**To:** design team
**Subject:** Kick-off, enclosed vision inspection cell for blister cards

Our customer is a young company that inspects medical blister cards for small packers. It needs its first cells in users' hands soon, and expects details to change after early use. We plan 12 cells a year at a middle price: cost matters, but a wrongly passed card matters more.

**The work**
- Cards are 90 × 50 × 5 mm and weigh 6 g. They come four to a tray, or loose.
- Trays are 230 × 150 × 15 mm. A 3 mm rim overhangs a 214 × 126 mm body, and they stack at 15 mm pitch.
- Image both faces of every card and read the code on its upper face. Keep rejects apart from good cards.
- Handle 600 cards an hour, with at least 30 tray-borne cards per loading.
- A loaded stack may weigh 10 kg. Whatever lifts the cards must carry 0.5 kg, for later products.
- Good cards end in the customer's 300 × 200 × 220 mm box. Changing it must not open the guarded space or need a restart.

**The place**
- Floor space is 2.2 × 1.5 m, height 2.1 m and mass at most 550 kg. Two people must be able to roll it into place on a level floor.
- Trays and cards go in below 1.4 m.
- The supply is 230 V single phase, with 3 kW installed at most, and compressed air at 0.6 MPa.
- It stands in an indoor packing room at up to 30 °C, and its outside is wiped daily with mild detergent.
- Safety distances follow ISO 13855 and ISO 13857.

**Making it**
We have a general machine builder's workshop and the usual outside firms for casting, moulding, machining, printing, sheet work, welding, coating and electronics, plus catalogue suppliers.

## Design

**What the brief comes down to**

600 cards an hour is one tray of four every 24 s. The heaviest lift is a 10 kg stack, 98 N. Stopping time and reach decide where people may load. At 12 cells a year, and with changes expected, I use no moulds or dies.

**Getting cards in, seen and out**

1. **Trays load outside the hood, at the left end.** A magazine inside would mean opening a guard at each reload. Ten full trays (40 cards) rest on two air-driven fingers under a cover tray. The lift takes the full ones down, while the cover tray stays and shuts the opening. The outer stack posts end at 1,255 mm, so trays come in over them, below 1.4 m.

2. **A shuttle carries one tray at a time.** Its 6 mm nest slides into the 12 mm gap between two stacked rims. The upper camera sees the cards' upper faces on the way to the pick station. The lower camera sees the other faces while the cards hang from the head.

3. **The head lifts four cards at once.** With a reject in the pick, its moves take 6.8 s at full speed. A single cup would hold the tray for three trips of 4.6 s. Two shuttle runs (4 s) and up to two full lift strokes (5 s) bring that to 22.9 s, leaving 1 s for clamping, exposures and acceleration.

4. **A gantry moves the head.** Tray station and bins lie 680 mm apart in x and 460 mm in y. A SCARA robot would need at least 411 mm of reach from midway. The gantry wins because it shares its rail blocks and screw supports with the shuttle, and its cross slide the 200 W servo too, so a young firm stocks fewer spares.

5. **All pick heights agree within 1 mm, so Z needs no servo.** A jack lifts the tray against a locating plate, which puts the card tops at 1,050 mm. Cards on the belt are at the same height, and those in the loose-card feeder within 1 mm. A 75 mm air slide then needs only its two end positions.

6. **Rejects leave before the belt.** The head blows them off 56 mm above two funnels. A vacuum switch and a drop sensor must both confirm each one. Good cards then pass the code readers and are pushed down a chute.

7. **The good box has its own locker.** One cabinet door opens on it alone, so a box change opens neither hood nor electrics. An arm in the locker could reach the paddle up the chute, so a safety switch on this door holds the whole cell stopped while it is open. Once it shuts, the cell goes on without a reset.

**Forces against what the drives give**

Moving masses are estimates. The lift is taken at steady speed, the horizontal axes at 5 m/s², without friction or turning parts.

| Axis | Needs | Has |
|---|---|---|
| Lift, 5 mm lead | 12 kg × 9.81 = 118 N | 214 N |
| Shuttle, 10 mm lead | 4 kg × 5 = 20 N | 362 N rated |
| Transfer, 20 mm lead | 18 kg × 5 = 90 N | 359 N rated |
| Cross slide, 10 mm lead | 6 kg × 5 = 30 N | 362 N rated |
| Pick slide | 1.2 kg × 9.81 = 12 N | 151 N pull |

- **Lift:** its 400 W servo is rated to push with 1,357 N. A slip hub set to 0.2 N m limits that to 0.2 × 2π × 0.85 / 0.005 = 214 N, so a lasting jam on the way up presses no harder than that. The lift's ramps must be gentle, or the hub slips.
- **Lift guides:** the stack hangs 160 mm from the screw, a moment of 15.7 N m. Each of two bushes has two ball circuits; taken at half its 70 mm length apart, they carry 224 N each, against 1,230 N rated for the bush.
- **Fingers:** each carries 49 N at 15.5 mm. On a 60 × 2 mm section that is 19 MPa. Whether the guides of their 16 mm cylinders bear that side load at 20 mm stroke isn't shown; it must be checked against the catalogue before release, and a larger size fitted if they don't.
- **Beam:** a 120 × 40 × 3 mm aluminium tube spans 800 mm. With 18 kg, 177 N, at mid-span it bends 0.10 mm. It is closed because the head works up to 270 mm in front of it and twists it.
- **Cups:** four at 11 N carry the 4.9 N payload.

**Structure and alignment**

8. **The base is welded 304 tube, with 80 × 80 × 2.5 mm posts.** Slotted profile would save the welding, but its grooves collect dirt outside. The hood is welded aluminium tube with 5 mm polycarbonate panes.

9. **The 15 mm aluminium deck is the datum, not the weldment.** Shuttle base and column feet are dowelled to its face, the magazine to its edge. The magazine's lower screws pass through 11 mm holes that take up the frame's error.

**Keeping hands away**

10. **The rear port stays open for the loose-card feeder, behind a light curtain.** Curtain 10 ms, relay 15, drive 5 and ramp 15 make 45 ms; at 2,000 mm/s that is 90 mm, so the 100 mm minimum rules. This takes a curtain with 14 mm resolution; each further millimetre adds 8 mm to the 90 mm. That ramp takes 18 kg × 0.5 / 0.015 = 600 N from the transfer, whose peak of 1,077 N must also stop screw and rotor. The fork's heel and the cross servo stay 112 mm from the beams.

11. **The feeder's cover has a safety switch.** Its shafts are 92 × 52 mm, too wide to guard by distance. Lifting the cover stops the machine.

12. **A stop drops no cards.** The ejectors have latching valves and take their air before the dump valve.

**Making**

- Frame tube: sawn, welded, then drilled through templates and powder coated, so weld distortion doesn't move the holes.
- Skins, cabinet doors, sensor brackets: laser-cut and, except the flat rear skins, folded, with an inside radius of one thickness and open corners.
- Deck, axis bases, stands, nest: milled 6061. Inside corners are rounded for the cutter. Each axis base keeps two 3 mm ribs that align rails and screw supports.
- Rollers: turned 304.
- Funnels and feeder housing: laser-sintered PA12, which needs no tooling for their hollow shapes.
- Strobe board: FR4, the only board we make.
- Bought: servos, screws, rails, cylinders, cameras, readers, controls, castors, hinges and latches.

**Cables and hoses**

- Lines to the deck rise through three grommets; the magazine's pass through its wall plate. Two energy chains, with bend radii of 55 and 50 mm, serve the gantry.
- The air unit hangs outside and the valves stand on the deck, so only unbroken tubes cross the electrical cabinet.

**Assembly and service**

1. Weld, drill and coat the base; add floor, feet and castors.
2. Fit backplate, computer, skins, locker and doors.
3. Bolt down the deck with the lower camera.
4. Set shuttle, bins, chute, belt, pusher and gantry.
5. Add camera rail, hood, port plate and feeder.
6. Pin the magazine to the deck; add lift and posts.
7. Lay the lines, fit the magazine's cover, test earth and stop times, set encoders, teach cameras.

The rear skins unscrew from outside. The lift's belt comes out downward.

**Check against the brief**

| Target | Verdict |
|---|---|
| 12 a year, early units | Suits tool-free making; lead time to be tested |
| Middle price | Not costed |
| Both faces and code | Met in layout for tray cards, images to be tested. **Missed for loose cards:** only the code readers see their upper faces. Before any cell is released for loose cards, a third camera must image them at the lanes' ends; its view past the gantry is to be worked out, and it adds to the price |
| Rejects kept apart | To be tested. No reject path follows the readers, so a bad code halts the belt for the operator |
| 600 cards/h | To be tested, with the pauses for box changes and for reloading, every 4 minutes with trays, counted in |
| 30 cards per loading | Met: 40 |
| 10 kg stack, 0.5 kg head | Met by calculation at steady speed for lift and head, not yet shown for the fingers' cylinders; the lift's ramps, and the cups' hold on 0.5 kg in a 15 ms stop, to be tested |
| Box change without a restart | No restart, and the hood stays shut; the whole cell waits while the locker's door is open. **Not fully met:** the chute leaves the paddle within reach, though stopped (see ISO 13857) |
| 2.2 × 1.5 × 2.1 m | Met with doors shut: 2.00 × 1.31 × 1.90 m |
| 550 kg | Met by estimate: 455 kg in the specification, about 494 kg with the parts added up |
| Rolled into place | To be tested. Castors are rated 300 kg each; one may carry an estimated 256 kg when another lifts off |
| Loading below 1.4 m | Met: trays over 1,255 mm, cards at 1,275 mm |
| 230 V, 3 kW | Loads are about 2 kW, but the installed power isn't settled: the rated inputs of the four drives, the 24 V supply and the backup supply must be added up before release and stay within 3 kW |
| 0.6 MPa air | Met: works at 0.5 MPa |
| 30 °C room | To be tested with both fans and filters |
| Daily wiping | Coated 304 and aluminium, polycarbonate and painted PA12 should suit it; the detergent is to be tested on the panes |
| ISO 13855 | Met on paper for the servo axes at the port; their stop times, and the slower venting of the air slides, to be tested there, at the doors of locker and hood, under the feeder's cover and at the magazine's opening |
| ISO 13857 | **Distance missed at the chute, so a switch guards it:** the paddle is 646 mm above a 116 mm opening that asks for 850 mm. The mouth faces down over the box, which hinders an arm but doesn't replace the distance. The safety switch on the locker's door therefore holds the whole cell stopped while it is open, and frees it without a reset once it shuts. Stopping the pusher alone wouldn't do: the head's cards also pass only 718 mm above the mouth, and the gate is about 765 mm from it, 646 up and 119 along the belt. This costs a pause at each box change |

The model doesn't yet have the third camera.

Other trade-offs: reloading magazine or feeder ends with a reset. The head passes the transfer's end plate with 10 mm to spare, and the cards that it carries pass the beam's end with 8 mm, so position sensors must block the wrong axis there.

design.py (build123d, millimetres) builds the pieces and their assembly, and ends with product, the parts list, where each made piece names the folder of its shop programs. Its other words: bodies: what moves as one, the first standing still; joins: how the copies of a body hold; joints: a tree, each at 0 in the pose drawn; stops: copies that meet at the end of a range; couples: gears, screws, belts and cables; followers: pushed along until they touch; cables: drawn only; order: each copy with the way it comes from, and how far; show: about six seconds of the product at work; yearly: how many are made in a year; spec: the ratings, loads, sizes and flows of such a product; drives: what moves each axis; tools: tool points with their payload. Part 1 of 7:

FILE: design.py
"""Enclosed vision inspection cell for blister cards: tray magazine, shuttle, three-axis gantry, two cameras and outfeed belt."""

import math
from collections import defaultdict, namedtuple
from contextlib import contextmanager
from itertools import count

from build123d import *


# ---------------------------------------------------------------- sizes
# Body: the origin lies on the floor under the front left corner
LENGTH, DEPTH, HEIGHT = 1580, 1080, 1900
FRAME_Z, DECK_Z, DECK_T = 115, 875, 15
FRAME_TOP = DECK_Z - DECK_T

# Stock sections: width, height, wall, corner radius
Section = namedtuple("Section", "w h wall r")
BASE_POST, BASE_RAIL, DIVIDER = Section(80, 80, 2.5, 5), Section(60, 40, 2.5, 4), Section(80, 40, 2.5, 4)
BRACE, STILE, STOP_BAR = Section(40, 40, 2, 4), Section(40, 20, 2, 3), Section(20, 20, 2, 3)
HOOD_POST, HOOD_RAIL, HOOD_BAR = Section(80, 80, 3, 5), Section(60, 40, 3, 3), Section(40, 40, 3, 3)
BEAM, CHUTE = Section(120, 40, 3, 3), Section(120, 120, 2, 4)
PROFILE, PROFILE_CORE, PROFILE_HOLLOW = (30, 60), 6.8, (24, 9)  # slotted profile 30 x 60, slot 8
SLOT_SIDE, SLOT_NUT = ((4, 0), (4, 2.2), (8.25, 2.2), (8.25, 4.7), (4, 9)), (20, 15, 5)  # half width and depth of the slot; length, width and height of its nut M6

# Base frame
POST = BASE_POST.w
SPAN_X, SPAN_Y = LENGTH - 2 * POST, DEPTH - 2 * POST
SILL_Z, LINTEL_Z = FRAME_Z + BASE_RAIL.h, FRAME_TOP - BASE_RAIL.h
BAY_H, BAY_Z = LINTEL_Z - SILL_Z, (SILL_Z + LINTEL_Z) / 2
DIVIDER_X, END_POST_Y = 415, 595
CROSS_RAIL_X, SPINE_Y = (DIVIDER_X, 1380), 650
SPINE_L = CROSS_RAIL_X[1] - CROSS_RAIL_X[0] - BASE_RAIL.w
RAIL_SCREW_X, RAIL_SCREW_Y = range(230, 1400, 280), (240, 840)  # deck and floor screws
CORNER, CORNER_T = 190, 12
FOOT_D, FOOT_H, FOOT_STUD, FOOT_TOP = 76, 26, 12, 135  # levelling foot M12
CASTOR_AT, CASTOR_PLATE, CASTOR_HOLES = 120, (76, 76, 2.5), (58, 58)  # swivel castor 75 x 32
WHEEL_D, WHEEL_W, CASTOR_H, CASTOR_TRAIL = 75, 32, 100, 30

# Doors and skins
SHEET_T, SURROUND_T, RETURN, RETURN_SCREW = 1.5, 2, 20, 12.5
SKIN_SCREW_INSET, SKIN_PLAY, DOOR_GAP = 70, 3, 3
RIVET_HEAD, SHIM = 1, (14, 18)  # a pan passes the rivet nuts' heads with 2 a side
REAR_SKIN_LAP, REAR_SKIN_SCREW = 19, 9  # the rear skins lie on the frame and unscrew from outside
SEAL_T, SEAL_ROOM = 3, 2  # foam behind the cabinet doors, squeezed by a third
TONGUE_Z = RETURN + SEAL_ROOM + STILE.h
NARROW_W, NARROW_H = DIVIDER_X - DIVIDER.w / 2 - POST - 2 * DOOR_GAP, BAY_H - 2 * DOOR_GAP
SURROUND_X0, SURROUND_X1, SURROUND_SIDE, SURROUND_TOP = DIVIDER_X + DIVIDER.w / 2, LENGTH - POST, 30, 14
SURROUND_W, SPLIT_X = SURROUND_X1 - SURROUND_X0, (SURROUND_X0 + SURROUND_X1) / 2
PAIR_W, PAIR_H = (SURROUND_W - 2 * SURROUND_SIDE - 3 * DOOR_GAP) / 2, BAY_H - 2 * SURROUND_TOP - 2 * DOOR_GAP
HINGE, HINGE_T, HINGE_HOLES, HINGE_INSET = 60, 6, 18, 125  # surface hinge 60 x 60
LATCH_FACE, LATCH_CUT, LATCH_DEEP = (62, 108, 4), (48, 94), 20
LATCH_INSET, PAIR_LATCH_INSET, TONGUE_L, TONGUE_T, STOP_BAR_L = 52, 65, 64, 3, 160
FAN, FAN_T, FAN_HOLES, FAN_BORE, GRILLE, GRILLE_T = 120, 25, 105, 116, 148, 10  # 120 mm fan
FAN_AT, INTAKE_AT = ((190, 60), (370, 60)), ((290, 135), (1110, 480))  # air enters through the floor, passes computer and drives, and leaves by the right skin
LOCKER_X, LOCKER_Y, LOCKER_Z = (446, 979), (60, 400), (FRAME_Z, FRAME_TOP - 2)  # walls off the product box from the electrics
LOCKER_HATCH, LOCKER_HATCH_LAP, LOCKER_HATCH_Z = (460, 600), 20, 542  # lower than the door's opening
LOCKER_HATCH_SCREWS = (100, -190)  # x in the top and bottom rows, and y at the sides: none lies behind the chute
BOX_SENSOR_Z, LOCKER_GROMMET_AT = (220, 350), (310, 285)  # box present, and cards falling or heaped
LOCKER_SWITCH_Z, MAGNET_SPACER_T = 690, 8  # the spacer brings the magnet within 1.5 of the switch
BUTTON_HOLE, INLET_HOLE, INLET_DEEP = 22.3, 25.3, 24  # 22 mm controls, M25 mains inlet
SHEET_GROMMET = (20, 15, 25, 2)  # hole, bore, flange and its thickness
ISOLATOR_AT, SIDE_STOP_AT, INLET_AT, AIR_AT = (-60, 200), (330, 260), (-60, -240), (-340, 150)  # on the right skin
AIR_GROMMETS = ((-90, 10), (-34, 62))  # from the middle of the air service unit, seen from outside

# Hood
PANE_T = 5
HOOD_TOP = HEIGHT - PANE_T
HOOD_SILL, HOOD_LINTEL = DECK_Z + HOOD_BAR.h, HOOD_TOP - HOOD_RAIL.w
HOOD_BAY = HOOD_LINTEL - HOOD_SILL
ROOF_BAR_X, REAR_MULLION_X, TRANSOM_Z, LEFT_MULLION_Y, CONSOLE_BAR_Z = 1155, 605, 1265, 525, 1375
PANE_Z0, PANE_Z1, PANE_GAP = DECK_Z + 3, 1854, 2
PANE_SCREW_Z, PANE_SCREW_INSET = (DECK_Z + HOOD_BAR.h / 2, 1844), 60
PANE_JOINT, GLAZING_BAR, GLAZING_STRIP, BAR_L, BAR_SCREWS = 12, Section(20, 20, 2, 2), (40, 4), 880, (-400, -135, 135, 400)  # bars and a strip hold the panes' upright edges
FRONT_PANE_W = (SPAN_X - PANE_JOINT) / 2 - PANE_GAP
REAR_PANE_W = LENGTH - POST - ROOF_BAR_X - 2 * PANE_GAP
TRANSOM_L = ROOF_BAR_X - REAR_MULLION_X - HOOD_RAIL.w
PORT_X, TRANSOM_TOP = (REAR_MULLION_X + ROOF_BAR_X) / 2, TRANSOM_Z + HOOD_BAR.h / 2
LEFT_PANE_Y, LEFT_PANE_Z1, LEFT_PANE_SCREW = (508, 1040), 1880, 17
TRAY_PORT = (204, 44)  # opening in the left pane for the fork and its tray
ROOF_SCREW_X = (200, 500, 800, 1090, 1220, 1450)
HOOD_SCREW_X = (370, 720, 1280)
REAR_DOOR_W, HOOD_DOOR_H = REAR_MULLION_X - HOOD_RAIL.w / 2 - POST - 2 * DOOR_GAP, HOOD_BAY - 2 * DOOR_GAP
HATCH_W, HATCH_H = TRANSOM_L - 2 * DOOR_GAP, HOOD_LINTEL - TRANSOM_TOP - 2 * DOOR_GAP
END_DOOR_W = (SPAN_Y - HOOD_BAR.w) / 2 - 2 * DOOR_GAP
SWITCH, SWITCH_EAR, ACTUATOR, ACTUATOR_HOLES, SWITCH_INSET = (110, 26, 32), (20, 17), (60, 24, 8), 44, 72
KNOB, KNOB_INSET = (20, 12, 16), 16  # clear knob: head, neck and height
BIN_PULL = (55, 6, 20)  # bow handle: hole pitch, rod and height
PANE_WASHER, PANE_SCREW_L = (15, 1.5), 16
HOOD_HINGE, HOOD_HINGE_HOLES, PANE_SLEEVE, SLEEVE_HOLE, HINGE_WASHER = 40, 13, (7, 4.3), 8, (12, 1)  # surface hinge 40 x 40 of the hood's doors

# Console
CONSOLE_W = LEFT_MULLION_Y - HOOD_BAR.w / 2 - POST
CONSOLE_Y = POST + CONSOLE_W / 2
LOWER_CONSOLE_Z, UPPER_CONSOLE_Z = (DECK_Z, CONSOLE_BAR_Z - HOOD_BAR.h / 2), (CONSOLE_BAR_Z + HOOD_BAR.h / 2, HOOD_TOP - HOOD_BAR.h)
Screen = namedtuple("Screen", "w h deep z")
MONITOR, TOUCH_PANEL, BEZEL, BEZEL_T = Screen(410, 280, 50, 1540), Screen(224, 164, 40, 1240), 15, 8
BUTTON_SIDE, BUTTON_PITCH = 155, 70
DESK_W, DESK_Y, DESK_Z, DESK_T, DESK_GAP = 210, (50, 550), 1080, 8, 6
DESK_BLOCK, DESK_BLOCK_Y, KEYBOARD, KEYBOARD_AT = (45, 44, 20), (62, 517), (300, 165, 16), (-118, 380)

# Magazine
HOUSING_X, HOUSING_Y, HOUSING_W, HOUSING_Z = -345, 790, 380, (700, 1090)
WALL_PLATE_T, SIDE_PLATE_T, BOTTOM_PLATE_T, TOP_PLATE_T = 10, 10, 8, 12
INNER_W, PLATE_X = HOUSING_W - 2 * SHEET_T, HOUSING_X + 4
INNER_Z = (HOUSING_Z[0] + BOTTOM_PLATE_T, HOUSING_Z[1] - TOP_PLATE_T)
WALL_PLATE_Y, WALL_PLATE_Z, MAGAZINE_PORT, MAGAZINE_PORT_D = (598, 1005), (HOUSING_Z[0], DECK_Z), (860, 770), 50
WALL_SCREW_Y, WALL_SCREW_Z, WALL_FLOAT_D = [HOUSING_Y + k * 140 for k in (-1, 0, 1)], HOUSING_Z[0] + BASE_RAIL.h / 2, 11
WALL_DOWEL_PITCH = 200
COVER_SCREW_X, COVER_SCREW_Z = (-282, -162, -42), 850
WINDOW_FRAME, WINDOW, WINDOW_R, WINDOW_Z, WINDOW_T = (315, 200), (270, 160), 15, 970, 3
TRAY, TRAY_BODY, TRAY_H, TRAY_RIM = (230, 150), (214, 126), 15, 3
TRAY_CONE, TRAY_CONE_PITCH = (10, 5, 2.5), 80  # two cones key each tray to the one below, and the lowest to the lift
CARD, CARD_PITCH = (90, 50, 5), (104, 60)
MAGAZINE_X, TRAY_Y, STACK_Z, STACK_COUNT = -135, HOUSING_Y, 1055, 11
ANGLE, ANGLE_T, STACK_PLAY, OUTER_POST_TOP, INNER_POST_TOP = 25, 3, 1, 1255, 1405
FLARE_L, FLARE_ANGLE = 16, 15  # the posts' lower ends lead a tray in from 5 off centre
POST_FOOT, TOP_PLATE_END = (25, 40, 10), -6
THROAT_GAP, POST_RELIEF, POST_RELIEF_GAP = 2, 36, 5  # the opening follows the trays' rims too closely for a fingertip, and widens only round the posts
THROAT, THROAT_SCREWS = (258, 170, 10), (246, 60)  # a collar carries the opening's wall down past the rim of the tray on the fingers
SHAFT_SENSOR, SHAFT_SENSOR_AT, STACK_SENSOR_AT, NEST_SENSOR_X = (30, 20, 24), (66, 118), (-32, 1000), 120
FINGER_W, FINGER_REACH, FINGER_DROP, FINGER_T, FINGER_TIP = 60, 20, 19, 2, 66
SHELF_L, SHELF_Y, SHELF_Z, SHELF_RIM, SHELF_LIP = 360, (572, 1046), 438, 40, 12
BRACE_Y, BRACE_REACH, BRACE_PAD = (END_POST_Y, 1025), 205, (70, 50, 6)

# Magazine lift
LIFT_X, LIFT_STROKE, LIFT_LEAD, LIFT_HOME, LIFT_TOP = -295, 250, 5, 840, STACK_Z + 3  # home lies at the bottom; at the top the fingers pass 3 under the rim
LIFT_SHAFT_D, LIFT_SHAFT_Y, SLEEVE_L, LIFT_PLATE_T, TONGUE_W, LIFT_ARM = 16, 75, 15, 10, 100, 165.5
BUSH_D, BUSH_L, BUSH_FLANGE, BUSH_FLANGE_T, BUSH_PCD = 28, 70, 48, 6, 38  # flanged ball bush 16, long
LIFT_SHOULDER_Z, PULLEY_Z, BELT_CENTRES, BELT_ANGLE = 765, 711, 162.5, 45
BRIDGE_Z, BRIDGE_T, BRIDGE_X, BRIDGE_SCREWS = 732, 23, (-28, 114), (60, 58, 0, 70)
BELT_CASE_W, BELT_ROOM, MOTOR_PLATE, MOTOR_PLATE_T, MOTOR_PLATE_SCREWS, BELT_TAKE_UP = 72, 42, 86, 10, (66, 58, 0, BELT_CENTRES), 3
BELT_CASE_SCREWS, BELT_COVER = (132, 58, HOUSING_Z[0], BELT_CENTRES / 2), (240, 48, SHEET_T)
PULLEY_TEETH, BELT_PITCH, BELT_W, PULLEY_L = 20, 5, 9, 18  # HTD 5M
PULLEY_R = PULLEY_TEETH * BELT_PITCH / (2 * math.pi) - 0.57
SLIP_TORQUE = 0.2  # N m, in the hub of the motor's pulley: it starts the rated stack, and slips if the lift jams
FK_FLANGE, FK_FLANGE_T, FK_BODY, FK_PILOT_L, FK_PCD = 44, 10, 36, 17, 44  # flanged screw support FK12

# Screw axes: x runs from the idle end to the motor, z = 0 is the top of the base
ScrewAxis = namedtuple("ScrewAxis", "name label kind stroke lead watts rails width back")  # back: from the fixed bearing's shoulder to the end of the base
AXIS_W, MODULE_W = 130, 144  # the shuttle is open; the two axes above the cards are closed modules
SHUTTLE = ScrewAxis("shuttle", "Shuttle", "Long", 800, 10, 200, (-50, 50), AXIS_W, 75)
TRANSFER = ScrewAxis("transfer", "Transfer", "Transfer", 680, 20, 400, (-50, 50), MODULE_W, 30)
CROSS = ScrewAxis("cross", "Cross", "Cross", 460, 10, 200, (50,), MODULE_W, 75)
AXIS_T, END_PLATE_T, END_SCREW_Y, BASE_SCREW = 15, 10, 38, (22, 50)
BASE_SCREW_INSET, BASE_DOWEL_INSET, DOWEL_SLOT = (170, 180), (130, 140), (4, 6)  # of two dowels, the second stands in a slot
RIB_H = 3  # two ribs on each base are the datums: the rails lie against their outer faces, the screw's supports between them
CARRIAGE_L, CARRIAGE_W, CARRIAGE_T, CARRIAGE_Z, BUFFER_D, BUFFER_L = 130, 144, 12, 45, 16, 20  # a buffer can give 7 before the ball nut meets a support
OVERTRAVEL = 5  # from each end of a servo's working stroke to its buffer; the limit sensor trips half way
CARRIAGE_TOP, END_ROOM = CARRIAGE_Z + CARRIAGE_T, CARRIAGE_L / 2 + OVERTRAVEL + BUFFER_L
SLIDER_W, SADDLE, SADDLE_Y, SADDLE_HOLES = 138, 12, 50, 80  # in a module, two bars on the slider carry the table through the slots between the covers
TABLE_Z, TABLE_TOP, TABLE_Y = CARRIAGE_TOP + SADDLE, CARRIAGE_TOP + SADDLE + CARRIAGE_T, 80.5
TOP_COVER, MODULE_H, SIDE_COVER_LIP, COVER_SCREW_INSET = (84, 5), 66, 15.5, 30
RAIL_W, RAIL_PITCH, RAIL_SINK, RAIL_INSET = 15, 60, 5.3, 5  # profile rail 15
BLOCK, BLOCK_STEEL, BLOCK_GAP, BLOCK_HOLES, BLOCK_X = (61.4, 34, 28), 39.4, 4.3, 26, 33
SCREW_D, SCREW_Z, JOURNAL_D, JOURNAL_L, DRIVE_END_D, DRIVE_END_L, FLOAT_D = 16, 25, 12, 36, 10, 15, 10  # ball screw 16
NUT_D, NUT_L, LIFT_NUT_L, NUT_FLANGE, NUT_FLATS, NUT_FLANGE_T, NUT_PCD = 28, 57, 42, 48, 40, 10, 38
NUT_HOUSING, NUT_SEAT_X, NUT_HOUSING_HOLES = (52, 40, 40), -45, (24, 40)
NUT_SEAT_D = NUT_D + 0.5  # the nut is lined up with its screw, then tightened
SUPPORT_W, SUPPORT_H, SUPPORT_HOLES, BK_L, BF_L = 60, 43, (13, 46), 24, 20  # supports BK12 and BF12
COUPLING_D, COUPLING_L = 30, 35
SERVO, SERVO_PILOT, SERVO_PCD, SERVO_FLANGE_T, SERVO_SHAFT, SERVO_SHAFT_L = 60, 50, 70, 7, 14, 30  # 60 mm servo flange
SERVO_L, BRAKE_SERVO_L = {200: 85, 400: 110}, 150
SENSOR, SENSOR_HOLES, SENSOR_FOOT, FLAG, ZONE_SENSOR_X = (20, 12, 5.5), 12, 2.3, (22, 66, 2), 8
PICK_WINDOW = 5  # the transfer's home sensor is made only this far past the pick line, half the head's room to the beam's end
MODULE_FLAG = (FLAG[0], FLAG[1] + TABLE_TOP - CARRIAGE_TOP, FLAG[2])
TROUGH_H, TROUGH_LIP, TROUGH_W, TROUGH_L = 24, 20, {"Transfer": 86, "Cross": 60}, {"Transfer": 420, "Cross": 250}
Chain = namedtuple("Chain", "inside radius links")  # energy chains 15 high inside
CHAINS, CHAIN_H, CHAIN_PITCH, CHAIN_CHEEK, CHAIN_FLOOR, CHAIN_END = {"Transfer": Chain(50, 55, 18), "Cross": Chain(38, 50, 14)}, 20, 30.5, 5, 2.5, 30

# Drive of the transfer: the servo lies above the screw's brake and turns the screw by a toothed belt
DRIVE_CENTRES, DRIVE_CASE_W, DRIVE_CASE_Z, DRIVE_CASE_T, DRIVE_CASE_FLOOR = 75, 100, (-13, 140), 24, 3
DRIVE_LID_H, DRIVE_LID_SCREWS, DRIVE_CASE_SCREWS, LOCK_NUT_BORE = 75, (84, 46), (60, 40), 26
BRAKE, BRAKE_L, BRAKE_BOX, BRAKE_HUB = 64, 56, (38, 26, 44), (24, 6, 30)  # spring brake with its terminal box; hub: diameter, from and to
AIR_SET_AT, AIR_SET_STATION, AIR_SET_HOLES, AIR_SET_PLATE = (1440, 1082), 40, (40, 28), (120, 72, 6)  # the ejectors' filter, regulator and pressure switch hang under the drive

# Guided air cylinders: bore, stroke, body width, thickness and length, guide pitch and diameter, plate, fixing holes and screw
Air = namedtuple("Air", "bore stroke w t length pitch guide plate holes screw")
SUPPORT, JACK = Air(16, 20, 64, 30, 53, 46, 10, 8, 25, 4), Air(20, 30, 83, 36, 67, 54, 12, 10, 31, 5)
PICK, PUSHER = Air(16, 75, 58, 20, 128, 24, 0, 8, 49, 4), Air(16, 125, 64, 30, 158, 46, 10, 8, 25, 4)
GATE, FEEDER = Air(16, 10, 64, 30, 43, 46, 10, 8, 25, 4), Air(16, 60, 64, 30, 93, 46, 10, 8, 25, 4)
PLATE_GAP, PISTON_L, HOLE_INSET = 2, 10, 10

# Stations on the deck
PICK_X, BELT_Y, BEAM_Y, BEAM_Z, COLUMN_X = 472, 330, 600, 1092, (635, 1435)
HEAD_REACH, TRANSFER_DRAWN = 175, 138
BEAM_X, BEAM_SETBACK, BEAM_END = PICK_X + HEAD_REACH - END_ROOM, 20, 1460
COLUMN, COLUMN_FOOT, COLUMN_FOOT_HOLES, COLUMN_HOLES, COLUMN_DOWEL_PITCH = (80, 40), (100, 110, 12), (74, 84), 50, 20
BEAM_CLAMP, BEAM_CLAMP_BORE, KEY_HOLE = (COLUMN[1], COLUMN[0] + 10, 12), 12, 8  # steel plates inside the beam; a key reaches their screws through the base
STAND_FOOT, STAND_FOOT_HOLES, STAND_HOLES, STAND_T = (70, 50, 10), (52, 34), 20, 16
STAND_Z = DECK_Z + STAND_FOOT[2]
SHUTTLE_Y, FORK_REACH, FORK_Z, FORK_T, TINE_Y, TINE_X, FORK_ROOT = 915, 245, 1018, 8, (78, 96), (-122, 150), 40
FORK_RISER_T = 20
NEST_T, NEST_SLOT, NEST_X = 6, 131, (-125, 110, 145)  # tip, end of the slot and heel
NEST_POCKET, NEST_Z = (TRAY[0] + 1, TRAY[1] + 1, 4.5), FORK_Z + FORK_T
POCKET_DEEP, POCKET_LEAD = 2, 1.2  # the rim stands 1 proud of the nest, so that the jack clamps the tray itself
GUIDE_PIN, GUIDE_PIN_Y, TRAY_Z = (6, 26), sum(TINE_Y) / 2, NEST_Z + NEST_T - POCKET_DEEP + TRAY_RIM - TRAY_H
JACK_PAD, JACK_PAD_T, JACK_PAD_Z, JACK_STAND_W = (150, 146, 18), 3, 998, 84
JACK_CLAMPED = JACK.stroke - 2  # the tray meets the locating plate with 2 of the stroke to spare
NEST_LIFT = JACK_PAD_Z + JACK_PAD[2] + JACK_CLAMPED - NEST_Z
LOCATOR_Z = TRAY_Z + TRAY_H + NEST_LIFT
LOCATOR_Y, LOCATOR_W, LOCATOR_T, LOCATOR_WINDOW, LOCATOR_STAND_Y, LOCATOR_STAND_W = (-122, 80), 250, 6, (206, 120), -112, 100
PICK_BRACKET, PICK_BRACKET_Z, PICK_DOWEL_PITCH, PICK_SPACER_T = (80, 280, 10), 1195, 54, 10
VACUUM_PLATE, CUP_D, CUP_L, CUP_Z = (130, 84, 12), 20, 35, 1123  # the bellows give 2 on a card
RAM, RAM_HEAD, RAM_HOLES, RAM_OFFSET = (30, 160, 14), (56, 10), (16, 46), 12
MINI_RAIL, MINI_RAIL_PITCH, MINI_BLOCK, MINI_BLOCK_HOLES, MINI_BLOCK_Z = (12, 145, 8), 25, (27, 45, 13), (20, 20), 1222  # miniature profile rail 12
GUSSET, GUSSET_TOP, GUSSET_TOE, GUSSET_Y = (130, 130, 10), 45, 30, -33
EJECTOR, EJECTOR_AT, EJECTOR_HOLES = (70, 64, 30), (42, 44), (60, 32)  # four stations, one for each cup
BELT_Z, BELT_WIDTH, BELT_T, ROLLER_D, ROLLER_X = 1045, 116, 2, 46, (375, 1010)
ROLLER_Z, ROLLER_SPAN = BELT_Z - BELT_T - ROLLER_D / 2, ROLLER_X[1] - ROLLER_X[0]
TRACK_W, TRACK_SIDE_T, TRACK_SIDE_Z, TRACK_OVER, BED_T, BED_INSET = 120, 8, (968, 1044), 23, 8, 30
TRACK_LEG_X, TRACK_LEG_TOP, TRACK_LEG_SCREW_Z = (435, 950), 993, (975, 987)
TRACK_BASE_X, TRACK_BASE_T, TRACK_BASE_SCREWS = (410, 825), 12, (385, 100)
TRACK_OUTER, TRACK_BASE_TOP = TRACK_W + 2 * TRACK_SIDE_T, DECK_Z + TRACK_BASE_T
TRACK_POST_X, TRACK_POST_PITCH, TRACK_SADDLE = 470, 84, (90, TRACK_W, 24)
KNEE_X, KNEE, KNEE_FOOT, KNEE_ARM, KNEE_SCREWS = 610, (110, 114, 6), (30, 40), 28, 70
GATE_X, GATE_ARM, GATE_ARM_PITCH, GATE_YOKE, GATE_BAR_Z, GATE_BLADE_W = 720, 12, 156, (20, 170, 8), (1072, 1084), 112
GATE_NOSE_Z = TRACK_BASE_TOP + GATE.length + 2
GATE_ARM_Z = GATE_NOSE_Z + PLATE_GAP + GATE.plate + GATE_YOKE[2]
LIGHT_ROOF, LIGHT_ROOF_Z, BELT_LIGHT = (306, 50, 8), 1092, (200, 24, 22)
LIGHT_BRACKET, LIGHT_BRACKET_FOOT, LIGHT_BRACKET_NECK, LIGHT_BRACKET_PITCH = (53, 88, 12), 26, 28, 220
ROLLER_SHOULDER_D, ROLLER_SLOT, TAKE_UP, DRIVE_STUB = 16, 18, 6, 48
SEAT_FLOAT = 0.3  # end float of an outer ring in its seat
ROLLER_BEARING, LIFT_BEARING = (12, 28, 8, 17.1), (10, 26, 8, 15.1)  # 6001 and 6000: bore, outside, width, inner ring
BEARING_BLOCK_X, BEARING_BLOCK_H, BEARING_BLOCK_T, BEARING_SCREW = (-22, 46), 44, 12, (32, 12)
GEARBOX, GEARBOX_HOLES, HUB_PIN_Z = (48, 56, 32), 30, 38.5
UPRIGHT_X, UPRIGHT_Y, UPRIGHT_W, UPRIGHT_TOP = (570, 780), 205, 32, 1247
EYE_PLATE, EYE_Z, EYE = (104, 56, 10), 1180, (16, 36, 30)
HEAD_CLAMP, HEAD_CLAMP_HOLES, HEAD_CLAMP_GAP, HEAD_GROOVE_W = (68, 56, 28), (50, 36), 0.5, UPRIGHT_W + 0.4
READER, READER_HOLES, READER_LENS, READER_TILT = (38, 52, 36), (16, 36), (24, 26), 35  # code reader; its lens looks down at the belt
PUSH_X, PUSHER_Z, PUSHER_TABLE_T, PADDLE = 895, 1065, 10, (CARD[0] - 20, 32, 6)  # the paddle clears a card that follows nose to tail by 10
FENCE_X, FENCE_H, FENCE_SCREWS = (425, PUSH_X - CARD[0] / 2 - 5), 12, (-200, -120, 120)  # the fences end 5 before the card at the stop and keep the next one in line
CHUTE_Y, CHUTE_Z, CHUTE_TAB, PRODUCT_BOX, PRODUCT_BOX_AT = 204, (400, 965), (120, 22, 3), (200, 300, 220), (855, 226)
GUARD_Z, GUARD_T, GUARD_DEEP, BELT_STOP, BELT_STOP_NOTCH = (935, 1085), 3, 120, (136, 12, 20), 2
BELT_STOP_X = PUSH_X + (CARD[0] + BELT_STOP[1]) / 2
BRACKET_T, STOP_BRACKET, BIN_BRACKET, DROP_SENSOR = 3, (90, 44, 44), (216, 34, 102), (100, 9, 7)  # sensors at the stop, the bins and the box
BIN_X, BIN_PITCH, BIN, BIN_T = 1152, 108, (105, 130, 88), 1
BIN_STAND, BIN_STAND_FOOT = (230, 170, 184), 22
FUNNEL_RIM, FUNNEL_H, FUNNEL_WALL, FUNNEL_R = (107.5, 162, 3), 82, 1.5, 6
FUNNEL_MOUTH, FUNNEL_OUTLET, FUNNEL_OUTLET_R = (103, 145), (60, 60), 24  # inside
FUNNEL_RIB, FUNNEL_RIB_X = (2, 12), -25  # each card strikes this rib off its middle, tips, and leaves end first

# Camera rail: it runs from front to back on two tapered stands
PORTAL_X, PORTAL_Y, PORTAL_Z, PORTAL_STAND_Y = 330, (75, 1035), 1212, (230, 1008)
PORTAL_STAND_X, PORTAL_NECK_X, PORTAL_TAPER = (-117, 20), -45, (70, 250)
PORTAL_FOOT, PORTAL_FOOT_HOLES, PORTAL_STAND_HOLES = (140, 50, 12), (120, 34), 90
PORTAL_CAP, PORTAL_CAP_HOLES, SLOT_NUT_PITCH = (71, 60, 12), 40, 44

# Card feeder: it stands outside the open rear port, and two lanes lead from its stacks to the head
FEEDER_X, FEEDER_Y, FEEDER_PLAN, FEEDER_WALL = 790, 1191, (300, 200, 50), 3
FEEDER_Z, FEEDER_SPLIT_Z, FEEDER_TOP, FEEDER_CROWN, FEEDER_SPIGOT = 1009, 1195, 1345, 30, (0.5, 8)  # spigot: play and height
FEEDER_FLOOR_T, FEEDER_LUG, FEEDER_LUG_PITCH, FEEDER_CHEEK_T = 8, (14, 16, 5), 70, 16
LANE_Y, LANE_Z, LANE_PLATE, LANE_DEEP, LANE_PLAY, LANE_END = (730, 1205), 1041, (232, 10), 5.4, 1, 8  # a card has less room under the lid than its edge is thick, and a row of eight has 2 to spare
LANE_LID_Y, LANE_SCREW_PITCH, CARD_STACK_Y, CARD_SHAFT_TOP = (850, 1085), 214, 1170, 1275
BLADE, BLADE_TONGUE, BLADE_Y, BLADE_CARRIER = (80, 4), 76, 1200, (60, 33.5, 10)
BLADE_GAP = 0.7  # over the lanes' floors, set with a feeler: the blade's top lies in the middle of the lowest card's edge
COVER_SWITCH_GAP, PLINTH_TOP_T, PLINTH_LEAD, COVER_KEY = 2, 10, 5, (4, 8, 20)  # a door switch on a plinth behind the shafts sees the cover
COVER_SWITCH_Y, COVER_SWITCH_Z = FEEDER_PLAN[1] / 2 - FEEDER_WALL - ACTUATOR[2] - COVER_SWITCH_GAP - SWITCH[1] / 2, CARD_SHAFT_TOP - SWITCH[2]
CONDUIT_AT, CONDUIT_BORE, COVER_LEAD_X = (130, 40), 12, FEEDER_X + 85  # the switch's lead and its plug go down beside the blade
PORT_PLATE, PORT_PLATE_SCREW_Z, PORT_WINDOW = (600, 146, 8), (935, 1020), (125, 22, 6)
CURTAIN, CURTAIN_HOLES = (20, 196, 14), 180  # a light curtain guards the port

# Cameras
LOWER_CAMERA, UPPER_CAMERA = (PICK_X, 550), (215, TRAY_Y)
CAMERA, CAMERA_L, LENS_D, LENS_L, CAMERA_HOLES = 29, 42, 29, 40, (20, 22)  # 29 mm camera with C-mount
CAMERA_BLOCK_T, HANGER, HANGER_HOLES, HANGER_SLOT = 25, (50, 130, 12), 30, 70
HANGER_OFFSET = CAMERA / 2 + CAMERA_BLOCK_T + HANGER[2] / 2
CAMERA_POST, CAMERA_FOOT, BOOM_Z, BOOM = (40, 24), (50, 64, 12), 1485, (40, 15)
RING_LIGHT = (130, 50, 20)
GLASS_D, GLASS_T, GASKET_T, GASKET_ROOM, PORTHOLE_D = 70, 3, 2, 1.6, 60
GLASS_RING, GLASS_RING_PCD = (104, 62, 3), 88
STROBE, STROBE_OFFSET = (40, 150, 36), 85
GROMMET_AT, GROMMET_HOLE, GROMMET_BORE = ((1290, 500), (140, 470), (1150, 800)), 70, 62

# Electrics: places on the backplate are world x and z
BACKPLATE_X, BACKPLATE_Z, BACKPLATE_T = (470, 1330), (118, 857), 2.5
BACKPLATE_Y = SPINE_Y - BASE_RAIL.w / 2 - BACKPLATE_T
DIN_L, DIN_W, DIN_H, DIN_Z, DUCT, DUCT_Z, DRIVE_Z = 820, 35, 7.5, 720, (800, 60, 60), (600, 330), 465  # 35 mm equipment rail
Unit = namedtuple("Unit", "x w h deep")
PLC, SAFETY_RELAY, TERMINALS, SUPPLY = Unit(578, 150, 90, 80), Unit(681, 45, 100, 115), Unit(810, 150, 56, 45), Unit(1186, 63, 125, 115)
MOTOR_RELAY, BRANCH = Unit(718, 18, 90, 70), Unit(990, 36, 85, 70)
CONTACTOR, FILTER, BREAKER = Unit(1072, 45, 80, 85), Unit(930, 50, 90, 60), Unit(1245, 36, 85, 70)
TERMINAL_WAYS = {"PLC": 24, "Safety relay": 8, "Terminal row": 16, "Power supply": 4, "Contactor": 4, "Mains filter": 3, "Circuit breaker": 2, "Branch breaker": 2, "Motor relay": 2}
SERVO_DRIVE, DRIVE_PITCH = Unit(1000, 48, 160, 150), 75
BOARD, BOARD_AT, BOARD_HOLES, BOARD_LIFT = (100, 70, 1.6), (640, DRIVE_Z), (90, 60), 10
BOARD_TERMINALS = {"supply": (-30, 28), "triggers": (-12, 28), "ring light": (8, 28), "bar lights": (26, 28)}
EARTH_AT, SKIN_EARTH_AT, DECK_EARTH_AT, BASE_EARTH_Z, HOOD_EARTH_Z, MAGAZINE_EARTH_AT = (800, 500), (40, 200), (700, 470), 650, 985, (700, 780)
COMPUTER, COMPUTER_AT, UPS, UPS_AT, EAR = (180, 360, 330), (225, 400), (140, 280, 200), (1180, 230), 16

# Air: the service unit hangs outside the right skin and the manifold stands on the deck, so only unbroken tubes cross the cabinet
Case = namedtuple("Case", "w h deep")
MANIFOLD, MANIFOLD_AT, VALVE_PITCH, AIR_UNIT, AIR_PORT_Z = Case(140, 70, 55), (1355, 830), 18, Case(110, 110, 60), 30
VALVES = ("Pick cylinder-1", "Support cylinder-1", "Support cylinder-2", "Jack cylinder-1", "Pusher cylinder-1", "Gate cylinder-1", "Feeder cylinder-1")  # one station for each

# Screws: pitch, clearance hole, wide hole for weldments and panes, counterbore, cap head, button head and its height, countersunk head, key, nut across flats and height
Thread = namedtuple("Thread", "pitch clear wide counterbore cap button button_h sunk key nut nut_h")
METRIC = {
    3: Thread(0.5, 3.4, 3.6, 6.5, 5.5, 5.7, 1.65, 6.72, 2.5, 5.5, 2.4),
    4: Thread(0.7, 4.5, 5, 8, 7, 7.6, 2.2, 8.96, 3, 7, 3.2),
    5: Thread(0.8, 5.5, 6.5, 10, 8.5, 9.5, 2.75, 11.2, 4, 8, 4.7),
    6: Thread(1, 6.6, 7.5, 11, 10, 10.5, 3.3, 13.44, 5, 10, 5.2),
    8: Thread(1.25, 9, 10, 15, 13, 14, 4.4, 17.92, 6, 13, 6.8),
    12: Thread(1.75, 13.5, 14.5, 20, 18, 21, 6.6, 26.88, 10, 18, 6),
}
NYLON_COLLAR = {3: 1.6, 4: 1.8, 5: 1.5}  # nuts lock by their inserts, pane screws by a nylon patch; other screws get medium threadlocker, but never near the glazing
CAP, BUTTON, SUNK, PANE = "Cap screw", "Button screw", "Countersunk screw", "Pane screw"
HUB_PIN = (4, 26)
RIVET_HOLE, RIVET_SINK = {4: 6, 5: 7, 6: 9}, 0.8  # flush rivet nuts in tube and sheet, two diameters long as set
INSERT = (4, 5, 8)  # heat-set brass insert: thread, hole and length
LUG_T, LOCK_WASHER_T, LARGE_WASHER = 1, 0.6, (17, 3)

RIGHT, LEFT, REAR, FRONT, UP, DOWN = (1, 0, 0), (-1, 0, 0), (0, 1, 0), (0, -1, 0), (0, 0, 1), (0, 0, -1)
ON = (Align.CENTER, Align.CENTER, Align.MIN)
UNDER = (Align.CENTER, Align.CENTER, Align.MAX)
WORLD = Location()


# ---------------------------------------------------------------- places, screws and the order of assembly
PLACES, PLACE_OF, BODY_OF = defaultdict(list), {}, {}
SCREW_AXES, HOLES, RIVET_STAGE = defaultdict(list), {}, {}
JOINS, JOINTS, STOPS, COUPLES, FOLLOWERS, DRIVES, ORDER = [], [], [], [], [], [], [[]]
ScrewLine = namedtuple("ScrewLine", "kind d start way sink reach")
Bore = namedtuple("Bore", "kind size at way depth through thread_depth sink")


def at(x, y, z, up=UP, along=RIGHT):
    """A place whose z axis points along `up` and whose x axis points along `along`."""
    return Plane((x, y, z), x_dir=along, z_dir=up).location


def point(frame, x=0, y=0, z=0):
    return [round(v, 3) for v in (frame * Pos(x, y, z)).position]


def heading(frame, way):
    return [round(v, 4) for v in (frame * Pos(*way)).position - frame.position]


def grid(pitch_x, pitch_y, z=0, x=0, y=0):
    """The corners of a rectangle of holes; a pitch of 0 gives one row."""
    return [(x + i, y + j, z) for i in sorted({-pitch_x / 2, pitch_x / 2}) for j in sorted({-pitch_y / 2, pitch_y / 2})]


def square_on(pcd, z=0):
    return grid(pcd / math.sqrt(2), pcd / math.sqrt(2), z)


def new_copy(piece, place, body):
    PLACES[piece].append(place)
    name = f"{piece}-{len(PLACES[piece])}"
    PLACE_OF[name], BODY_OF[name] = place, body
    return name


def way_in(come, travel, then):
    """A straight way, or one that goes on with the moves in `then`, from the place outward."""
    return {"path": [[travel * v for v in come], *map(list, then)]} if then else {"from": list(come), "travel": travel}


def step(names, come, travel, then=()):
    ORDER[-1].append({"put": names, **(way_in(come, travel, then) if ORDER[-1] else {})})


def put(piece, place, come=UP, travel=60, body="frame", then=(), **joins):
    """Fits one copy, which comes from the side `come`; weld=[...], press=[...] and the like name what it is joined to."""
    name = new_copy(piece, place, body)
    step([name], come, travel, then)
    JOINS.extend([name, other, how] for how, others in joins.items() for other in others)
    return name


def put_unit(parts, come=UP, travel=60):
    """Fits the parts of one bought unit together: (piece, place, body) each."""
    names = [new_copy(*part) for part in parts]
    step(names, come, travel)
    return names


@contextmanager
def bench(name, come=UP, travel=60, then=()):
    """What is fitted inside this block is built aside, then brought in as one."""
    ORDER.append([])
    yield
    steps = ORDER.pop()
    ORDER[-1].append({"group": name, "steps": steps})
    ORDER[-1].append({"put": [f"@{name}"], **way_in(come, travel, then)})


def drill(kind, d, copy, frame, points, way, reach, sink=0):
    """Notes a hole series on a piece: "clear", "wide", "sunk", "sleeve", "tap", "rivet", "flange", "dowel" or "pin", from the points along `way`."""
    local = PLACE_OF[copy].inverse() * frame
    SCREW_AXES[copy.rpartition("-")[0]] += [ScrewLine(kind, d, Vector(point(local, *p)), Vector(heading(local, way)), sink, reach) for p in points]


def rivet_stage(names):
    """The rivet nuts of these copies are set at this point of the order, before anything covers them."""
    RIVET_STAGE.update({name: (ORDER[-1], ORDER[-1][-1]) for name in names})


def rivet_nuts(piece, d, seats, back, into):
    names = [new_copy(f"{piece} M{d}", seat, BODY_OF[into]) for seat in seats]
    JOINS.extend([name, into, "crimp"] for name in names)  # each is upset to a collar behind the wall, which isn't drawn
    steps, after = RIVET_STAGE[into]
    steps.insert(steps.index(after) + 1, {"put": names, "from": back, "travel": 2 * d + 5})


def screws(head, d, length, frame, points, way, through=(), into=None, sink=0, nuts=None, rivets=None, flanged=False, then=()):
    """A series of screws. Points lie on the face that the heads bear on, or are sunk below; `nuts` or `rivets` (rivet nuts) stand that far behind it."""
    body, back = BODY_OF[into or through[0]], -Vector(way)
    for copy in through:
        drill("sunk" if head == SUNK and copy == through[0] else "wide" if rivets or copy in RIVET_STAGE else "clear", d, copy, frame, points, way, sink + length, sink)
    if into:
        drill("flange" if flanged else "rivet" if rivets else "tap", d, into, frame, points, way, sink + length)
    seats = [frame * Plane(Vector(p) - back * sink, z_dir=back).location for p in points]
    if rivets:
        rivet_nuts("Flanged rivet nut" if flanged else "Rivet nut", d, [seat * Pos(0, 0, sink - rivets + RIVET_HEAD * flanged) for seat in seats], heading(frame, back), into)
    step([new_copy(f"{head} M{d}x{length}", seat, body) for seat in seats], heading(frame, back), sink + length + 5, () if nuts else then)
    if nuts:
        step([new_copy(f"Nut M{d}", seat * at(0, 0, -nuts, DOWN), body) for seat in seats], heading(frame, way), length - nuts + 8, then)


def dowels(d, length, frame, points, way, seated, located, proud=None, slotted=False):
    """Pins that are pressed into `seated` and stand `proud` of the joint face along `way`; `located`, the copy just fitted, slips over them.
    If it is `slotted`, it takes the last pin in a slot of its own outline."""
    proud, back = proud or length / 2, -Vector(way)
    drill("dowel", d, seated, frame, points, back, length - proud)
    drill("dowel", d, located, frame, points[:-1] if slotted else points, way, proud)
    seats = [frame * Plane(Vector(p) + back * (length - proud), z_dir=way).location for p in points]
    names = [new_copy(f"Dowel {d}x{length}", seat, BODY_OF[seated]) for seat in seats]
    JOINS.extend([name, seated, "press"] for name in names)
    ORDER[-1].insert(-1, {"put": names, "from": heading(frame, way), "travel": length + 5})

def joint(name, kind, on, where, axis, limits=None, **more):
    """A joint that moves the body of the same name."""
    JOINTS.append({"name": name, "type": kind, "on": on, "moves": name, "at": where, "axis": list(axis), **({"range": limits} if limits else {}), **more})


def stops(name, *ends):
    STOPS.extend({"joint": name, "at": value, "between": [one, other]} for value, one, other in ends)


def copies(piece, shape):
    return [place * shape for place in PLACES[piece]]


def bores_of(blank, piece):
    """Where each screw line of a piece enters and leaves its blank, and how deep it is tapped."""
    found = {}
    for line in SCREW_AXES[piece]:
        hits = sorted({round((p - line.start).dot(line.way), 2) for p, _ in blank.find_intersection_points(Axis(line.start, line.way))})
        spans = [(a, b) for a, b in zip(hits[::2], hits[1::2]) if b > 0.01 and a < line.reach]
        for enter, leave in spans[:1] if line.kind in ("tap", "rivet", "flange", "dowel") else spans:
            depth, through, thread_depth = leave - enter, True, 0
            if line.kind == "tap":
                pitch = METRIC[line.d].pitch
                thread_depth = math.ceil(line.reach - enter + 2 * pitch)
                drilled = math.ceil(thread_depth + 2 * pitch)
                depth, through, thread_depth = (depth, True, depth) if drilled + 0.3 * line.d + 1.5 > depth else (drilled, False, thread_depth)
            if line.kind == "dowel":  # reamed 1 past the pin, and drilled 1 further
                reamed = line.reach - enter + 1
                depth, through, thread_depth = (depth, True, depth) if reamed + 0.3 * line.d + 2.5 > depth else (reamed + 1, False, reamed)
            mouth = line.start + line.way * enter
            key = tuple(round(v, 1) + 0.0 for v in mouth + line.way * (depth / 2 if through else 0))
            bore = Bore(line.kind, line.d, mouth, line.way, round(depth, 2), through, round(thread_depth, 2), round(min(max(line.sink - enter, 0), depth), 2))
            found[key] = max(found.get(key, bore), bore, key=lambda b: (b.sink, b.depth))
    return list(found.values())


def screw_holes(part, piece):
    """Cuts the piece's hole series: clearance holes with their counterbores or countersinks, tapped holes, rivet nut holes, dowel and pin holes."""
    HOLES[piece], cuts, countersinks = bores_of(part.part, piece), defaultdict(list), defaultdict(list)
    for bore in HOLES[piece]:
        thread, mouth = METRIC[bore.size], Plane(bore.at, z_dir=bore.way).location
        if bore.kind == "tap":
            cuts[bore.size, bore.thread_depth].append(mouth)
            if not bore.through:
                cuts[bore.size - thread.pitch, bore.depth].append(mouth)
        elif bore.kind in ("rivet", "flange"):
            cuts[RIVET_HOLE[bore.size], bore.depth].append(mouth)
            if bore.kind == "rivet":
                countersinks[RIVET_HOLE[bore.size] + 2 * RIVET_SINK].append(mouth)
        else:
            cuts[{"pin": bore.size, "dowel": bore.size, "wide": thread.wide, "sleeve": SLEEVE_HOLE}.get(bore.kind, thread.clear), bore.depth].append(mouth)
        if bore.sink:
            cuts[thread.counterbore, bore.sink].append(mouth)
        if bore.kind == "sunk":
            countersinks[thread.sunk].append(mouth)
    for (d, depth), mouths in cuts.items():
        with Locations(*mouths):
            Cylinder(d / 2, depth, align=ON, mode=Mode.SUBTRACT)
    for d, mouths in countersinks.items():
        with Locations(*mouths):
            Cone(d / 2, 0, d / 2, align=ON, mode=Mode.SUBTRACT)


# ---------------------------------------------------------------- layout: base
CORNERS = {"front left": (0, 0, 0), "front right": (LENGTH, 0, 90), "rear right": (LENGTH, DEPTH, 180), "rear left": (0, DEPTH, 270)}
CORNER_FRAMES = {name: Location((x, y, 0), (0, 0, turn)) for name, (x, y, turn) in CORNERS.items()}


def weld_base():
    """TIG-welded from undrilled stainless tube. The frame is then drilled through a template for each mating plate, to 0.2, and powder coated."""
    f, mid_y, half = {}, DEPTH / 2, BASE_RAIL.w / 2
    low, high = FRAME_Z + BASE_RAIL.h / 2, FRAME_TOP - BASE_RAIL.h / 2
    for level, z, side in (("bottom", low, 1), ("top", high, -1)):
        along_x, along_y = (0, side, 0), (-side, 0, 0)
        cross = [put("Base cross rail", at(x, BASE_RAIL.w, z, REAR, along_y)) for x in CROSS_RAIL_X]
        f[level, "cross"] = cross
        f[level, "spine"] = put("Base spine rail", at(CROSS_RAIL_X[0] + half, SPINE_Y, z, RIGHT, REAR), weld=cross)
        f[level, "front"], f[level, "rear"] = (put("Base long rail", at(POST, y, z, RIGHT, along_x), weld=cross) for y in (half, DEPTH - half))
        f[level, "left"] = put("Base end rail", at(half, POST, z, REAR, along_y))
        f[level, "right"] = put("Base end rail", at(LENGTH - half, POST, z, REAR, along_y))
    between = lambda side: [f["bottom", side], f["top", side]]
    for name, corner in CORNER_FRAMES.items():
        f[name] = put(f"Base {name} post", corner * at(POST / 2, POST / 2, FRAME_Z), weld=[rail for side in name.split() for rail in between(side)])
    f["divider"] = put("Base divider", at(DIVIDER_X, DIVIDER.h / 2, SILL_Z), FRONT, weld=between("front"))
    f["stile"] = put("Door stile", at(SPLIT_X, TONGUE_Z - STILE.h / 2, SILL_Z), FRONT, weld=between("front"))
    f["stop"] = put("Door stop", at(DIVIDER_X - (DIVIDER.w + STOP_BAR.w) / 2, TONGUE_Z - STOP_BAR.h / 2, BAY_Z - STOP_BAR_L / 2), FRONT, weld=[f["divider"]])
    f["end post"] = put("Base end post", at(half, END_POST_Y, SILL_Z), LEFT, 80, weld=between("left"))
    f["rear post"] = put("Base rear post", at(LENGTH / 2, DEPTH - half, SILL_Z, UP, REAR), REAR, 80, weld=between("rear"))
    f["magazine"] = put("Base magazine rail", at(half, END_POST_Y + BASE_RAIL.h / 2, HOUSING_Z[0] + BASE_RAIL.h / 2, REAR, LEFT), LEFT, 80, weld=[f["end post"], f["rear left"]])
    pad_z, f["pads"] = SHELF_Z - BRACE_PAD[2], []
    for y, post in zip(BRACE_Y, (f["end post"], f["rear left"])):
        brace = put("Shelf brace", at(0, y, pad_z - BRACE_REACH, (-1, 0, 1), (1, 0, 1)), LEFT, weld=[post])
        f["pads"].append(put("Brace pad", at(-BRACE_REACH, y, pad_z), weld=[brace]))
    f["plates"] = [put("Corner plate", corner * at(0, 0, FRAME_Z - CORNER_T), DOWN, weld=[f[name], *(f["bottom", side] for side in name.split())]) for name, corner in CORNER_FRAMES.items()]
    rivet_stage(PLACE_OF)
    return f


def fasten_to_rails(f, level, plate, t, head, length, z, way, sink=0):
    """The deck and the floor are screwed to the rails in one pattern."""
    half = BASE_RAIL.w / 2
    for side, y in (("front", half), ("rear", DEPTH - half)):
        screws(head, 6, length, WORLD, [(x, y, z) for x in RAIL_SCREW_X], way, [plate], f[level, side], sink, rivets=t)
    for rail, x in zip((f[level, "left"], f[level, "right"], *f[level, "cross"]), (half, LENGTH - half, *CROSS_RAIL_X)):
        screws(head, 6, length, WORLD, [(x, y, z) for y in RAIL_SCREW_Y], way, [plate], rail, sink, rivets=t)


def fit_floor_and_feet(f):
    floor = put("Cabinet floor", at(LENGTH / 2, DEPTH / 2, FRAME_Z - SHEET_T), DOWN)
    rivet_stage([floor])
    fasten_to_rails(f, "bottom", floor, SHEET_T, BUTTON, 16, FRAME_Z - SHEET_T, UP)
    for plate, corner in zip(f["plates"], CORNER_FRAMES.values()):
        seat = at(*point(corner, CASTOR_AT, CASTOR_AT, FRAME_Z - CORNER_T), UP, REAR)
        fork, _ = put_unit([("Castor fork", seat, "frame"), ("Castor wheel", seat * at(-CASTOR_TRAIL, 0, WHEEL_D / 2 - CASTOR_H, REAR), "frame")], DOWN)
        screws(BUTTON, 8, 12, seat, grid(*CASTOR_HOLES, -CASTOR_PLATE[2]), UP, [fork], plate)
        foot = corner * at(POST / 2, POST / 2, 0)
        drill("tap", FOOT_STUD, plate, foot, [(0, 0, 0)], UP, FOOT_TOP)
        with bench(f"foot of {plate}", DOWN):
            put("Levelling foot", foot)
            put(f"Nut M{FOOT_STUD}", foot * at(0, 0, FRAME_Z - CORNER_T - METRIC[FOOT_STUD].nut_h))
    return floor


def fit_pan(piece, place, w, h, posts, t=SHEET_T):
    """A pan set flush between two posts and screwed to them through its side returns and slotted shims, from inside."""
    pan = put(piece, place, heading(place, DOWN))
    for post, side in zip(posts, (-1, 1)):
        spots = grid(0, h - 2 * SKIN_SCREW_INSET, RETURN_SCREW, side * (w / 2 - SKIN_PLAY - t))
        for x, y, z in spots:
            put("Skin shim", place * at(x + side * t, y, z, (side, 0, 0), (0, side, 0)), heading(place, UP), 30)
        screws(BUTTON, 5, 16, place, spots, (side, 0, 0), [pan], post, rivets=t + SKIN_PLAY, flanged=True, then=[heading(place, (0, 0, 70))])
    return pan


def fit_control(piece, place, cap=None):
    """A 22 mm control with its ring nut; the place's z points out of the panel."""
    put_unit([(piece, place, "frame"), *([(cap, place, "frame")] if cap else [])], heading(place, UP))
    put("Ring nut", place * at(0, 0, -SHEET_T, DOWN), heading(place, DOWN))


def fit_earth_lug(name, seat, body="frame"):
    """A ring terminal on a toothed washer that bites into the metal; the coat is masked under it."""
    put("Toothed washer", seat, heading(seat, UP), body=body)
    EARTH_LUGS[name] = put("Earth lug", seat * at(0, 0, LOCK_WASHER_T), heading(seat, UP), body=body)
    return EARTH_LUGS[name]


def earth(name, seat, into):
    """An earth point of its own on a plate, or in a rivet nut on a welded frame."""
    grip = LOCK_WASHER_T + LUG_T
    screws(BUTTON, 5, 12 if into in RIVET_STAGE or name == "deck" else 10, seat, [(0, 0, grip)], DOWN, [fit_earth_lug(name, seat)], into, rivets=grip * (into in RIVET_STAGE))


SKIN_W = {"Left front skin": END_POST_Y - BASE_RAIL.h / 2 - POST, "Left rear skin": DEPTH - POST - END_POST_Y - BASE_RAIL.h / 2, "Rear skin": (SPAN_X - BASE_RAIL.h) / 2 + 2 * REAR_SKIN_LAP, "Right skin": SPAN_Y}
SKIN_H, LOW_SKIN_H = BAY_H - 2 * SKIN_PLAY, HOUSING_Z[0] - SILL_Z - 2 * SKIN_PLAY
RIGHT_SKIN = at(LENGTH, DEPTH / 2, BAY_Z, LEFT, FRONT)
AIR_SEAT = RIGHT_SKIN * at(*AIR_AT, 0, DOWN, LEFT)


def fit_skins(f):
    w = SKIN_W["Left front skin"]
    fit_pan("Left front skin", at(0, POST + w / 2, BAY_Z, RIGHT, REAR), w, SKIN_H, (f["front left"], f["end post"]))
    w = SKIN_W["Left rear skin"]
    fit_pan("Left rear skin", at(0, DEPTH - POST - w / 2, (SILL_Z + HOUSING_Z[0]) / 2, RIGHT, REAR), w, LOW_SKIN_H, (f["end post"], f["rear left"]))
    w = SKIN_W["Rear skin"]
    for x, posts in ((POST - REAR_SKIN_LAP + w / 2, (f["rear left"], f["rear post"])), (LENGTH - POST + REAR_SKIN_LAP - w / 2, (f["rear post"], f["rear right"]))):
        place = at(x, DEPTH, BAY_Z, REAR)
        skin = put("Rear skin", place, REAR)
        for post, side in zip(posts, (-1, 1)):
            screws(BUTTON, 5, 12, place, [(side * (w / 2 - REAR_SKIN_SCREW), k * (BAY_H / 2 - SKIN_SCREW_INSET), SHEET_T) for k in (-1, 0, 1)], DOWN, [skin], post, rivets=SHEET_T)
    skin = fit_pan("Right skin", RIGHT_SKIN, SPAN_Y, SKIN_H, (f["rear right"], f["front right"]))
    for spot in FAN_AT:
        place = RIGHT_SKIN * at(*spot, 0)
        seat = place * at(0, 0, SHEET_T)
        stack = [put("Filter grille", place * at(0, 0, 0, DOWN), RIGHT), skin, put_unit([("Fan frame", seat, "frame"), ("Fan rotor", seat, "frame")], LEFT)[0]]
        screws(BUTTON, 4, 45, place, grid(FAN_HOLES, FAN_HOLES, -GRILLE_T), UP, stack, nuts=GRILLE_T + SHEET_T + FAN_T, then=[(-70, 0, 0)])
    seat = RIGHT_SKIN * at(*SKIN_EARTH_AT, SHEET_T)
    screws(BUTTON, 5, 12, seat, [(0, 0, -SHEET_T)], UP, [skin, fit_earth_lug("right skin", seat)], nuts=SHEET_T + LOCK_WASHER_T + LUG_T, then=[(-80, 0, 0)])
    outside = lambda spot: RIGHT_SKIN * at(*spot, 0, DOWN)
    fit_control("Isolator", outside(ISOLATOR_AT), "Isolator handle")
    fit_control("Emergency stop", outside(SIDE_STOP_AT), "Emergency stop head")
    put("Mains inlet", outside(INLET_AT), RIGHT)
    put("Mains inlet nut", outside(INLET_AT) * at(0, 0, -SHEET_T, DOWN), LEFT)
    for spot in AIR_GROMMETS:
        put("Sheet grommet", AIR_SEAT * at(*spot, 0), RIGHT, snap=[skin])
    screws(CAP, 4, 12, AIR_SEAT, grid(0, AIR_UNIT.h + EAR, 3), DOWN, [put("Air service unit", AIR_SEAT, RIGHT), skin], nuts=3 + SHEET_T, then=[(-80, 0, 0)])


PANEL = at(0, BACKPLATE_Y, 0, FRONT)  # x and y on the backplate are world x and z
DIN_UNITS = [("PLC", PLC), ("Safety relay", SAFETY_RELAY), ("Motor relay", MOTOR_RELAY), ("Terminal row", TERMINALS), ("Mains filter", FILTER)]
DIN_UNITS += [("Branch breaker", BRANCH), ("Branch breaker", BRANCH._replace(x=BRANCH.x + BRANCH.w + 2)), ("Contactor", CONTACTOR), ("Contactor", CONTACTOR._replace(x=CONTACTOR.x + CONTACTOR.w + 5)), ("Power supply", SUPPLY), ("Circuit breaker", BREAKER)]


def fit_electrics(f, floor):
    mid_x, mid_z = sum(BACKPLATE_X) / 2, sum(BACKPLATE_Z) / 2
    for spot in INTAKE_AT:
        seat = at(*spot, FRAME_Z)
        screws(BUTTON, 4, 20, seat, grid(FAN_HOLES, FAN_HOLES, GRILLE_T), DOWN, [put("Filter grille", seat)], floor, rivets=GRILLE_T)
    with bench("backplate", FRONT, 20, then=[(0, 0, 800)]):
        plate = put("Backplate", PANEL * at(mid_x, mid_z, -BACKPLATE_T))
        rivet_stage([plate])
        rail = put("Equipment rail", PANEL * at(mid_x, DIN_Z, 0), FRONT)
        screws(BUTTON, 4, 10, PANEL, [(mid_x + k * (DIN_L / 2 - 10), DIN_Z, 1) for k in (-1, 0, 1)], DOWN, [rail], plate, rivets=1)
        for piece, unit in DIN_UNITS:
            put(piece, PANEL * at(unit.x, DIN_Z, DIN_H), RIGHT, mid_x + DIN_L / 2 - unit.x + unit.w, clamp=[rail])
        for z in DUCT_Z:
            duct = put("Cable duct", PANEL * at(mid_x, z, 0), FRONT)
            screws(BUTTON, 4, 10, PANEL, [(mid_x + k * (DUCT[0] / 2 - 20), z, 2) for k in (-1, 0, 1)], DOWN, [duct], plate, rivets=2)
        for x in range(SERVO_DRIVE.x, SERVO_DRIVE.x + 4 * DRIVE_PITCH, DRIVE_PITCH):
            screws(CAP, 4, 12, PANEL, grid(0, SERVO_DRIVE.h + EAR, 3, x, DRIVE_Z), DOWN, [put("Servo drive", PANEL * at(x, DRIVE_Z, 0), FRONT)], plate, rivets=3)
        earth("backplate", PANEL * at(*EARTH_AT, 0), plate)
        spots = grid(*BOARD_HOLES, 0, *BOARD_AT)
        drill("clear", 3, plate, PANEL, spots, DOWN, 6)
        pillars = [put("Board pillar", PANEL * at(*spot), FRONT) for spot in spots]
        step([new_copy("Nut M3", PANEL * at(x, y, -BACKPLATE_T, DOWN), "frame") for x, y, _ in spots], REAR, 15)
        put("Strobe board", PANEL * at(*BOARD_AT, BOARD_LIFT), FRONT)
        for pillar, (x, y, _) in zip(pillars, spots):
            screws(BUTTON, 3, 6, PANEL, [(x, y, BOARD_LIFT + BOARD[2])], DOWN, [], pillar)
    for level, z in (("bottom", FRAME_Z + BASE_RAIL.h / 2), ("top", FRAME_TOP - BASE_RAIL.h / 2)):
        screws(BUTTON, 6, 16, PANEL, [(mid_x + k * 400, z, 0) for k in (-1, 0, 1)], DOWN, [plate], f[level, "spine"], rivets=BACKPLATE_T, then=[(0, -200, 0)])
    for piece, size, (x, y) in (("Computer", COMPUTER, COMPUTER_AT), ("Backup supply", UPS, UPS_AT)):
        screws(CAP, 5, 12, WORLD, grid(size[0] + EAR, size[1] - 60, FRAME_Z + 3, x, y), DOWN, [put(piece, at(x, y, FRAME_Z), UP, 800)], floor, rivets=3)
    earth("base", at(BASE_RAIL.w, END_POST_Y, BASE_EARTH_Z, RIGHT, REAR), f["end post"])
